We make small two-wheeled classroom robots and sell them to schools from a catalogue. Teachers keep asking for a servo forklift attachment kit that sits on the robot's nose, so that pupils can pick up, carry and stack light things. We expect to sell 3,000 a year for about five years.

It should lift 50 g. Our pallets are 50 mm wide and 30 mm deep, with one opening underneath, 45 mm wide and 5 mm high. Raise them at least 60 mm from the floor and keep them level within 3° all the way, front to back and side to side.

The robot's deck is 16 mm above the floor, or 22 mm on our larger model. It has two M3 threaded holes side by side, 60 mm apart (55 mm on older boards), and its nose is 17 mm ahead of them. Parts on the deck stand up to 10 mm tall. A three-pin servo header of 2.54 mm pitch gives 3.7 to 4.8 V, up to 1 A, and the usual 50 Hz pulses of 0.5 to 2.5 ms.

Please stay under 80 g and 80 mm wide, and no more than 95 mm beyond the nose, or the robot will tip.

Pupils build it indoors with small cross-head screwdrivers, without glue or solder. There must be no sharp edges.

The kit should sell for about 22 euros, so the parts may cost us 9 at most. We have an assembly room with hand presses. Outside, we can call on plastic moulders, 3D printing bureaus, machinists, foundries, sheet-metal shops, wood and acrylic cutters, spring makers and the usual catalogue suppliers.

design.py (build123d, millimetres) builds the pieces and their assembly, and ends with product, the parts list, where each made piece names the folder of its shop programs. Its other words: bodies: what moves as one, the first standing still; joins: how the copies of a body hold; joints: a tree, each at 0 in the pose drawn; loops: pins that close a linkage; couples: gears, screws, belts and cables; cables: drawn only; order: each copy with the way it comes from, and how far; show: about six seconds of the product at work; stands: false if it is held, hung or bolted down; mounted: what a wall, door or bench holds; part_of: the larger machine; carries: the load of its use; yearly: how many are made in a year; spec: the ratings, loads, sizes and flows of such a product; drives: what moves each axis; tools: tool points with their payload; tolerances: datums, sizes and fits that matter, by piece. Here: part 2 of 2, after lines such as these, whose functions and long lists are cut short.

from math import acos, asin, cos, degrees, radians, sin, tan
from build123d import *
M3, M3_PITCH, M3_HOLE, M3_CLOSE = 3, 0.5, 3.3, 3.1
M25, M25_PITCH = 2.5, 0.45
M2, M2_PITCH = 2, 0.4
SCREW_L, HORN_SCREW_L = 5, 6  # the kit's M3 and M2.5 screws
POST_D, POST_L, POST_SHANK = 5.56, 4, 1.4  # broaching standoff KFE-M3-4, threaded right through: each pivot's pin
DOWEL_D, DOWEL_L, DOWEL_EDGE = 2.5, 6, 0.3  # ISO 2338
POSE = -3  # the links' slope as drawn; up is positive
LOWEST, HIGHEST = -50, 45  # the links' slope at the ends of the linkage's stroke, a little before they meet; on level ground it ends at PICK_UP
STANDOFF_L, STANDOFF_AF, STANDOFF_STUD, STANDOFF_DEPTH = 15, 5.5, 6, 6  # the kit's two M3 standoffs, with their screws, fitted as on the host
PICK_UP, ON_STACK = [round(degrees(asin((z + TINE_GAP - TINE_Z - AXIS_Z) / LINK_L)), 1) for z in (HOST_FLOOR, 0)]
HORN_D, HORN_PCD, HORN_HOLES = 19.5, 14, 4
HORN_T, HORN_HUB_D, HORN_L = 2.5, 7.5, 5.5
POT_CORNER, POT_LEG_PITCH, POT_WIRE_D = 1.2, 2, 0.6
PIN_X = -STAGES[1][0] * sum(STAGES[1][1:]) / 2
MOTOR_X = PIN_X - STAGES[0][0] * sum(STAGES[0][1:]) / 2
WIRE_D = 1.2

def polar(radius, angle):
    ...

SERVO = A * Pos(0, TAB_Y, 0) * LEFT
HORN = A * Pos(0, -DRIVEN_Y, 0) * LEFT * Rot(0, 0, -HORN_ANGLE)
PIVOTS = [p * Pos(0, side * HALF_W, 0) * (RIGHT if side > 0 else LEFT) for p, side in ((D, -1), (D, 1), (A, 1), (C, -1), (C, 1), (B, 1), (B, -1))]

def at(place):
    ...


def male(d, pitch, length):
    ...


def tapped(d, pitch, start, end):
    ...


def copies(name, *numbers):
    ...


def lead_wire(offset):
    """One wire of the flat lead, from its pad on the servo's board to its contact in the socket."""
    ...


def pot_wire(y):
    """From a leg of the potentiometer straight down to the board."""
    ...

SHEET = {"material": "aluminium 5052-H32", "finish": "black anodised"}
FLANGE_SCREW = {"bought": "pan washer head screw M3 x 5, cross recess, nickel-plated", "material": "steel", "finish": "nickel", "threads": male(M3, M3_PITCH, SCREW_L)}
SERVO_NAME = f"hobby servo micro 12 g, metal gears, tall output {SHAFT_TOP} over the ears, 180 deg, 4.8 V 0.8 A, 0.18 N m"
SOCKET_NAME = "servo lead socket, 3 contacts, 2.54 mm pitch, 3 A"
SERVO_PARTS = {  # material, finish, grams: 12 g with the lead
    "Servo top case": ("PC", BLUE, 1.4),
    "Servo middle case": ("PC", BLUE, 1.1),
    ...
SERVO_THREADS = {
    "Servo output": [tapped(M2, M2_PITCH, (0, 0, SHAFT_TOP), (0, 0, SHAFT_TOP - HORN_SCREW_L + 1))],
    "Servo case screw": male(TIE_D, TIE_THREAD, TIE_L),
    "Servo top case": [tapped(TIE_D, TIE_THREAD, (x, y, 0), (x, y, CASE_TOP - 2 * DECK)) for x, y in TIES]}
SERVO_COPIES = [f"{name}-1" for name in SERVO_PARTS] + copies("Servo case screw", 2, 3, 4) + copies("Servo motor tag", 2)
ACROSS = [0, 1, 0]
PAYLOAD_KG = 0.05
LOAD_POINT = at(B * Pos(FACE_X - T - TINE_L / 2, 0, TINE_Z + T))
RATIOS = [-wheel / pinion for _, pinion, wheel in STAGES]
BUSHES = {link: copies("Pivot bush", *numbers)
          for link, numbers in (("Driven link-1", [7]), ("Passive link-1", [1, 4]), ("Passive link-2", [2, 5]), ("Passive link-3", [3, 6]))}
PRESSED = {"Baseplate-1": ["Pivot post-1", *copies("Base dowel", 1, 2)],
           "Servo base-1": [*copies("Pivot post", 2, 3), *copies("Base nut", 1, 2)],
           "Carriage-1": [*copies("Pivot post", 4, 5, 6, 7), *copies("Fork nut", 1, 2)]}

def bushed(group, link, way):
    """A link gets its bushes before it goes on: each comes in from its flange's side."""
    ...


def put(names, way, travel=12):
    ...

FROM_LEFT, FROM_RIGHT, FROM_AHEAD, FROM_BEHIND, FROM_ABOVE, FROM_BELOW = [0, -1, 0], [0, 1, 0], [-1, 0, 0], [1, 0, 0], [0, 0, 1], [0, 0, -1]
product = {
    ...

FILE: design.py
    "pieces": {
        "Baseplate": {"folder": "baseplate", **SHEET},
        "Servo base": {"folder": "servo_base", **SHEET},
        "Driven link": {"folder": "driven_link", **SHEET},
        "Passive link": {"folder": "passive_link", **SHEET},
        "Carriage": {"folder": "carriage", **SHEET},
        "Fork": {"folder": "fork", **SHEET},
        "Pivot bush": {"folder": "pivot_bush", "material": "brass C360", "finish": "nickel"},
        "Horn": {"bought": "aluminium disc horn 19.5 x 5.5, 21-tooth 4.8 spline, 4 x M3 on PCD 14", "material": "aluminium", "finish": "aluminium", "grams": 2,
                 "threads": [tapped(M3, M3_PITCH, *[(*polar(HORN_PCD / 2, k * 360 / HORN_HOLES), z) for z in (0, -HORN_T)]) for k in range(HORN_HOLES)]},
        "Pivot post": {"bought": "broaching standoff KFE-M3-4, knurled shank, through thread, plated steel", "material": "steel", "finish": "zinc steel", "grams": 0.6,
                       "threads": [tapped(M3, M3_PITCH, (0, 0, POST_L), (0, 0, -POST_SHANK))]},
        **{name: {"bought": "CLINCH M3"} for name in ("Fork nut", "Base nut")},
        "Base dowel": {"bought": f"ISO2338 {DOWEL_D}x{DOWEL_L}"},
        **{name: FLANGE_SCREW for name in ("Pivot screw", "Link screw", "Fork screw", "Base screw", "Mount screw")},
        "Ear screw": {"bought": "pan head screw M2.5 x 5, cross recess, nickel-plated", "material": "steel", "finish": "nickel", "threads": male(M25, M25_PITCH, SCREW_L)},
        "Horn screw": {"bought": "pan head screw M2 x 6, cross recess, nickel-plated", "material": "steel", "finish": "nickel", "threads": male(M2, M2_PITCH, HORN_SCREW_L)},
        "Standoff": {"bought": "male-female hexagon standoff M3 x 15 + 6, 5.5 across flats, brass", "material": "brass", "finish": "brass", "grams": 3.3,
                     "threads": male(M3, M3_PITCH, STANDOFF_STUD) + [tapped(M3, M3_PITCH, (0, 0, STANDOFF_L), (0, 0, STANDOFF_L - STANDOFF_DEPTH))]},
        **{name: {"bought": SERVO_NAME, "material": material, "finish": finish, "grams": grams, "threads": SERVO_THREADS.get(name, [])}
           for name, (material, finish, grams) in SERVO_PARTS.items()},
        "Lead socket": {"bought": SOCKET_NAME, "material": "PA6", "finish": "black plastic", "grams": 0.2},
        "Lead contact": {"bought": SOCKET_NAME, "material": "phosphor bronze", "finish": "nickel", "grams": 0.1}},
    "bodies": {
        "frame": ["Baseplate-1"],
        "driven arm": ["Driven link-1", *BUSHES["Driven link-1"], "Horn-1", "Horn screw-1", *copies("Link screw", 1, 2), "Servo output-1", "Servo sensor shaft-1", "Servo wiper-1"],
        "upper left link": ["Passive link-1", *BUSHES["Passive link-1"]],
        "upper right link": ["Passive link-2", *BUSHES["Passive link-2"]],
        "lower right link": ["Passive link-3", *BUSHES["Passive link-3"]],
        "carriage": ["Carriage-1", *PRESSED["Carriage-1"], "Fork-1", *copies("Fork screw", 1, 2), *copies("Pivot screw", 4, 5, 6, 7)],
        "third gear": ["Servo third gear-1"],
        "second gear": ["Servo second gear-1"],
        "first gear": ["Servo first gear-1"],
        "rotor": ["Servo pinion-1"]},
    "joins": [*[[bush, link, "press"] for link, bushes in BUSHES.items() for bush in bushes],
              # The nuts are clinched: the sheet flows into their undercut, and the hole itself is not tight
              *[[insert, sheet, "press"] for sheet, inserts in PRESSED.items() for insert in inserts]],
    "joints": [
        {"name": "lift", "type": "hinge", "on": "frame", "moves": "driven arm", "at": at(HORN), "axis": ACROSS, "range": [LOWEST - POSE, HIGHEST - POSE]},
        {"name": "carriage", "type": "hinge", "on": "driven arm", "moves": "carriage", "at": at(PIVOTS[6]), "axis": ACROSS},
        {"name": "upper left link", "type": "hinge", "on": "frame", "moves": "upper left link", "at": at(PIVOTS[0]), "axis": ACROSS},
        {"name": "upper right link", "type": "hinge", "on": "frame", "moves": "upper right link", "at": at(PIVOTS[1]), "axis": ACROSS},
        {"name": "lower right link", "type": "hinge", "on": "frame", "moves": "lower right link", "at": at(PIVOTS[2]), "axis": ACROSS},
        *[{"name": name, "type": "hinge", "on": "frame", "moves": name, "at": at(SERVO * Pos(x, 0, 0)), "axis": ACROSS}
          for name, x in (("third gear", PIN_X), ("second gear", 0), ("first gear", PIN_X), ("rotor", MOTOR_X))]],
    "loops": [{"between": [name, "carriage"], "at": at(place), "axis": ACROSS}
              for name, place in zip(("upper left link", "upper right link", "lower right link"), PIVOTS[3:])],
    "couples": [
        {"follows": "third gear", "drive": "lift", "ratio": RATIOS[3], "between": ["Servo third gear-1", "Servo output-1"]},
        {"follows": "second gear", "drive": "third gear", "ratio": RATIOS[2], "between": ["Servo second gear-1", "Servo third gear-1"]},
        {"follows": "first gear", "drive": "second gear", "ratio": RATIOS[1], "between": ["Servo first gear-1", "Servo second gear-1"]},
        {"follows": "rotor", "drive": "first gear", "ratio": RATIOS[0], "between": ["Servo pinion-1", "Servo first gear-1"]}],
    "drives": [{"joint": "lift", "by": ["Servo motor-1", "Servo pinion-1"], "rated": 0.05, "peak": 0.18, "speed": 600, "brake": False}],
    "tools": [{"on": "Fork-1", "at": LOAD_POINT, "payload_kg": PAYLOAD_KG}],
    "carries": [{"on": ["Fork-1"], "newtons": 9.81 * PAYLOAD_KG}],
    # One rail, from the host's servo header through the socket; red is plus, brown is ground.
    # The host's three cells give 4.8 V fresh and 3.7 V spent. The drive's figures and the 0.8 A at stall are those at 4.8 V; at 3.7 V it stalls at 0.14 N m.
    # Lifting the payload takes 0.043 N m, or 0.19 A at either voltage; the motor bears 0.22 A for good.
    # The orange wire brings the host's pulses (50 Hz, 0.5 to 2.5 ms) to the chip on the servo's board.
    # The chip's bridge drives the motor, whose tags are soldered into the board; three short wires bring it the 5k potentiometer.
    # There is no brake, limit switch or stop button: the host's power switch cuts the rail.
    "cables": [*[{"d": WIRE_D, "finish": colour, "through": lead_wire(offset)} for offset, colour in ((1, "#4a2a22 plastic"), (0, "#e0301e plastic"), (-1, "#f58a1f plastic"))],
               *[{"d": POT_WIRE_D, "finish": "red plastic", "through": pot_wire(k * POT_LEG_PITCH)} for k in (-1, 0, 1)]],
    "order": [
        {"put": ["Baseplate-1"]},
        put(["Pivot post-1"], FROM_LEFT, 6),
        put(copies("Base dowel", 1, 2), FROM_ABOVE, 6),
        {"group": "servo unit", "steps": [
            {"put": ["Servo base-1"]}, put(copies("Pivot post", 2, 3), FROM_RIGHT, 6), put(copies("Base nut", 1, 2), FROM_ABOVE, 6),
            put(SERVO_COPIES, FROM_ABOVE, 20), put(copies("Ear screw", 1, 2), FROM_LEFT)]},
        {"put": ["@servo unit"], "path": [[0, 0, DOWEL_L], [45, 0, 0]]},
        put(copies("Base screw", 1, 2), FROM_BELOW),
        put(["Horn-1"], FROM_LEFT),
        put(["Horn screw-1"], FROM_LEFT),
        bushed("driven link", "Driven link-1", FROM_LEFT),
        put(["@driven link"], FROM_LEFT),
        put(copies("Link screw", 1, 2), FROM_LEFT),
        {"group": "carriage", "steps": [
            {"put": ["Carriage-1"]}, put(copies("Pivot post", 4, 7), FROM_LEFT, 6), put(copies("Pivot post", 5, 6), FROM_RIGHT, 6),
            put(copies("Fork nut", 1, 2), FROM_BEHIND, 6)]},
        put(["@carriage"], FROM_RIGHT),
        put(["Pivot screw-7"], FROM_LEFT),
        bushed("upper left link", "Passive link-1", FROM_RIGHT),
        put(["@upper left link"], FROM_LEFT),
        put(copies("Pivot screw", 1, 4), FROM_LEFT),
        bushed("upper right link", "Passive link-2", FROM_LEFT),
        put(["@upper right link"], FROM_RIGHT),
        put(copies("Pivot screw", 2, 5), FROM_RIGHT),
        bushed("lower right link", "Passive link-3", FROM_LEFT),
        put(["@lower right link"], FROM_RIGHT),
        put(copies("Pivot screw", 3, 6), FROM_RIGHT),
        put(["Fork-1"], FROM_AHEAD),
        put(copies("Fork screw", 1, 2), FROM_AHEAD),
        put(copies("Standoff", 1, 2), FROM_BELOW),
        put(copies("Mount screw", 1, 2), FROM_ABOVE),
        put(["Lead socket-1", *copies("Lead contact", 1, 2, 3)], FROM_ABOVE, 20)],
    "show": [{"move": {"lift": ON_STACK - POSE}, "seconds": 1.4}, {"move": {"lift": -10}, "seconds": 1},
             {"move": {"lift": HIGHEST - POSE}, "seconds": 2}, {"move": {"lift": 0}, "seconds": 1.6}],
    "tolerances": {"Pivot bush": {"general": "ISO 2768-fK"}},  # its length sets the pivots' end play
    "stands": False,
    "part_of": "two-wheeled classroom robot",
    "mounted": [*copies("Standoff", 1, 2), "Lead socket-1"],  # the host's board holds the studs, its header the socket
    "spec": {"grams": 70, "volts": 4.8, "loads": [{"on": "Fork-1", "newtons": 9.81 * PAYLOAD_KG, "way": [0, 0, -1], "at": LOAD_POINT}]},
}
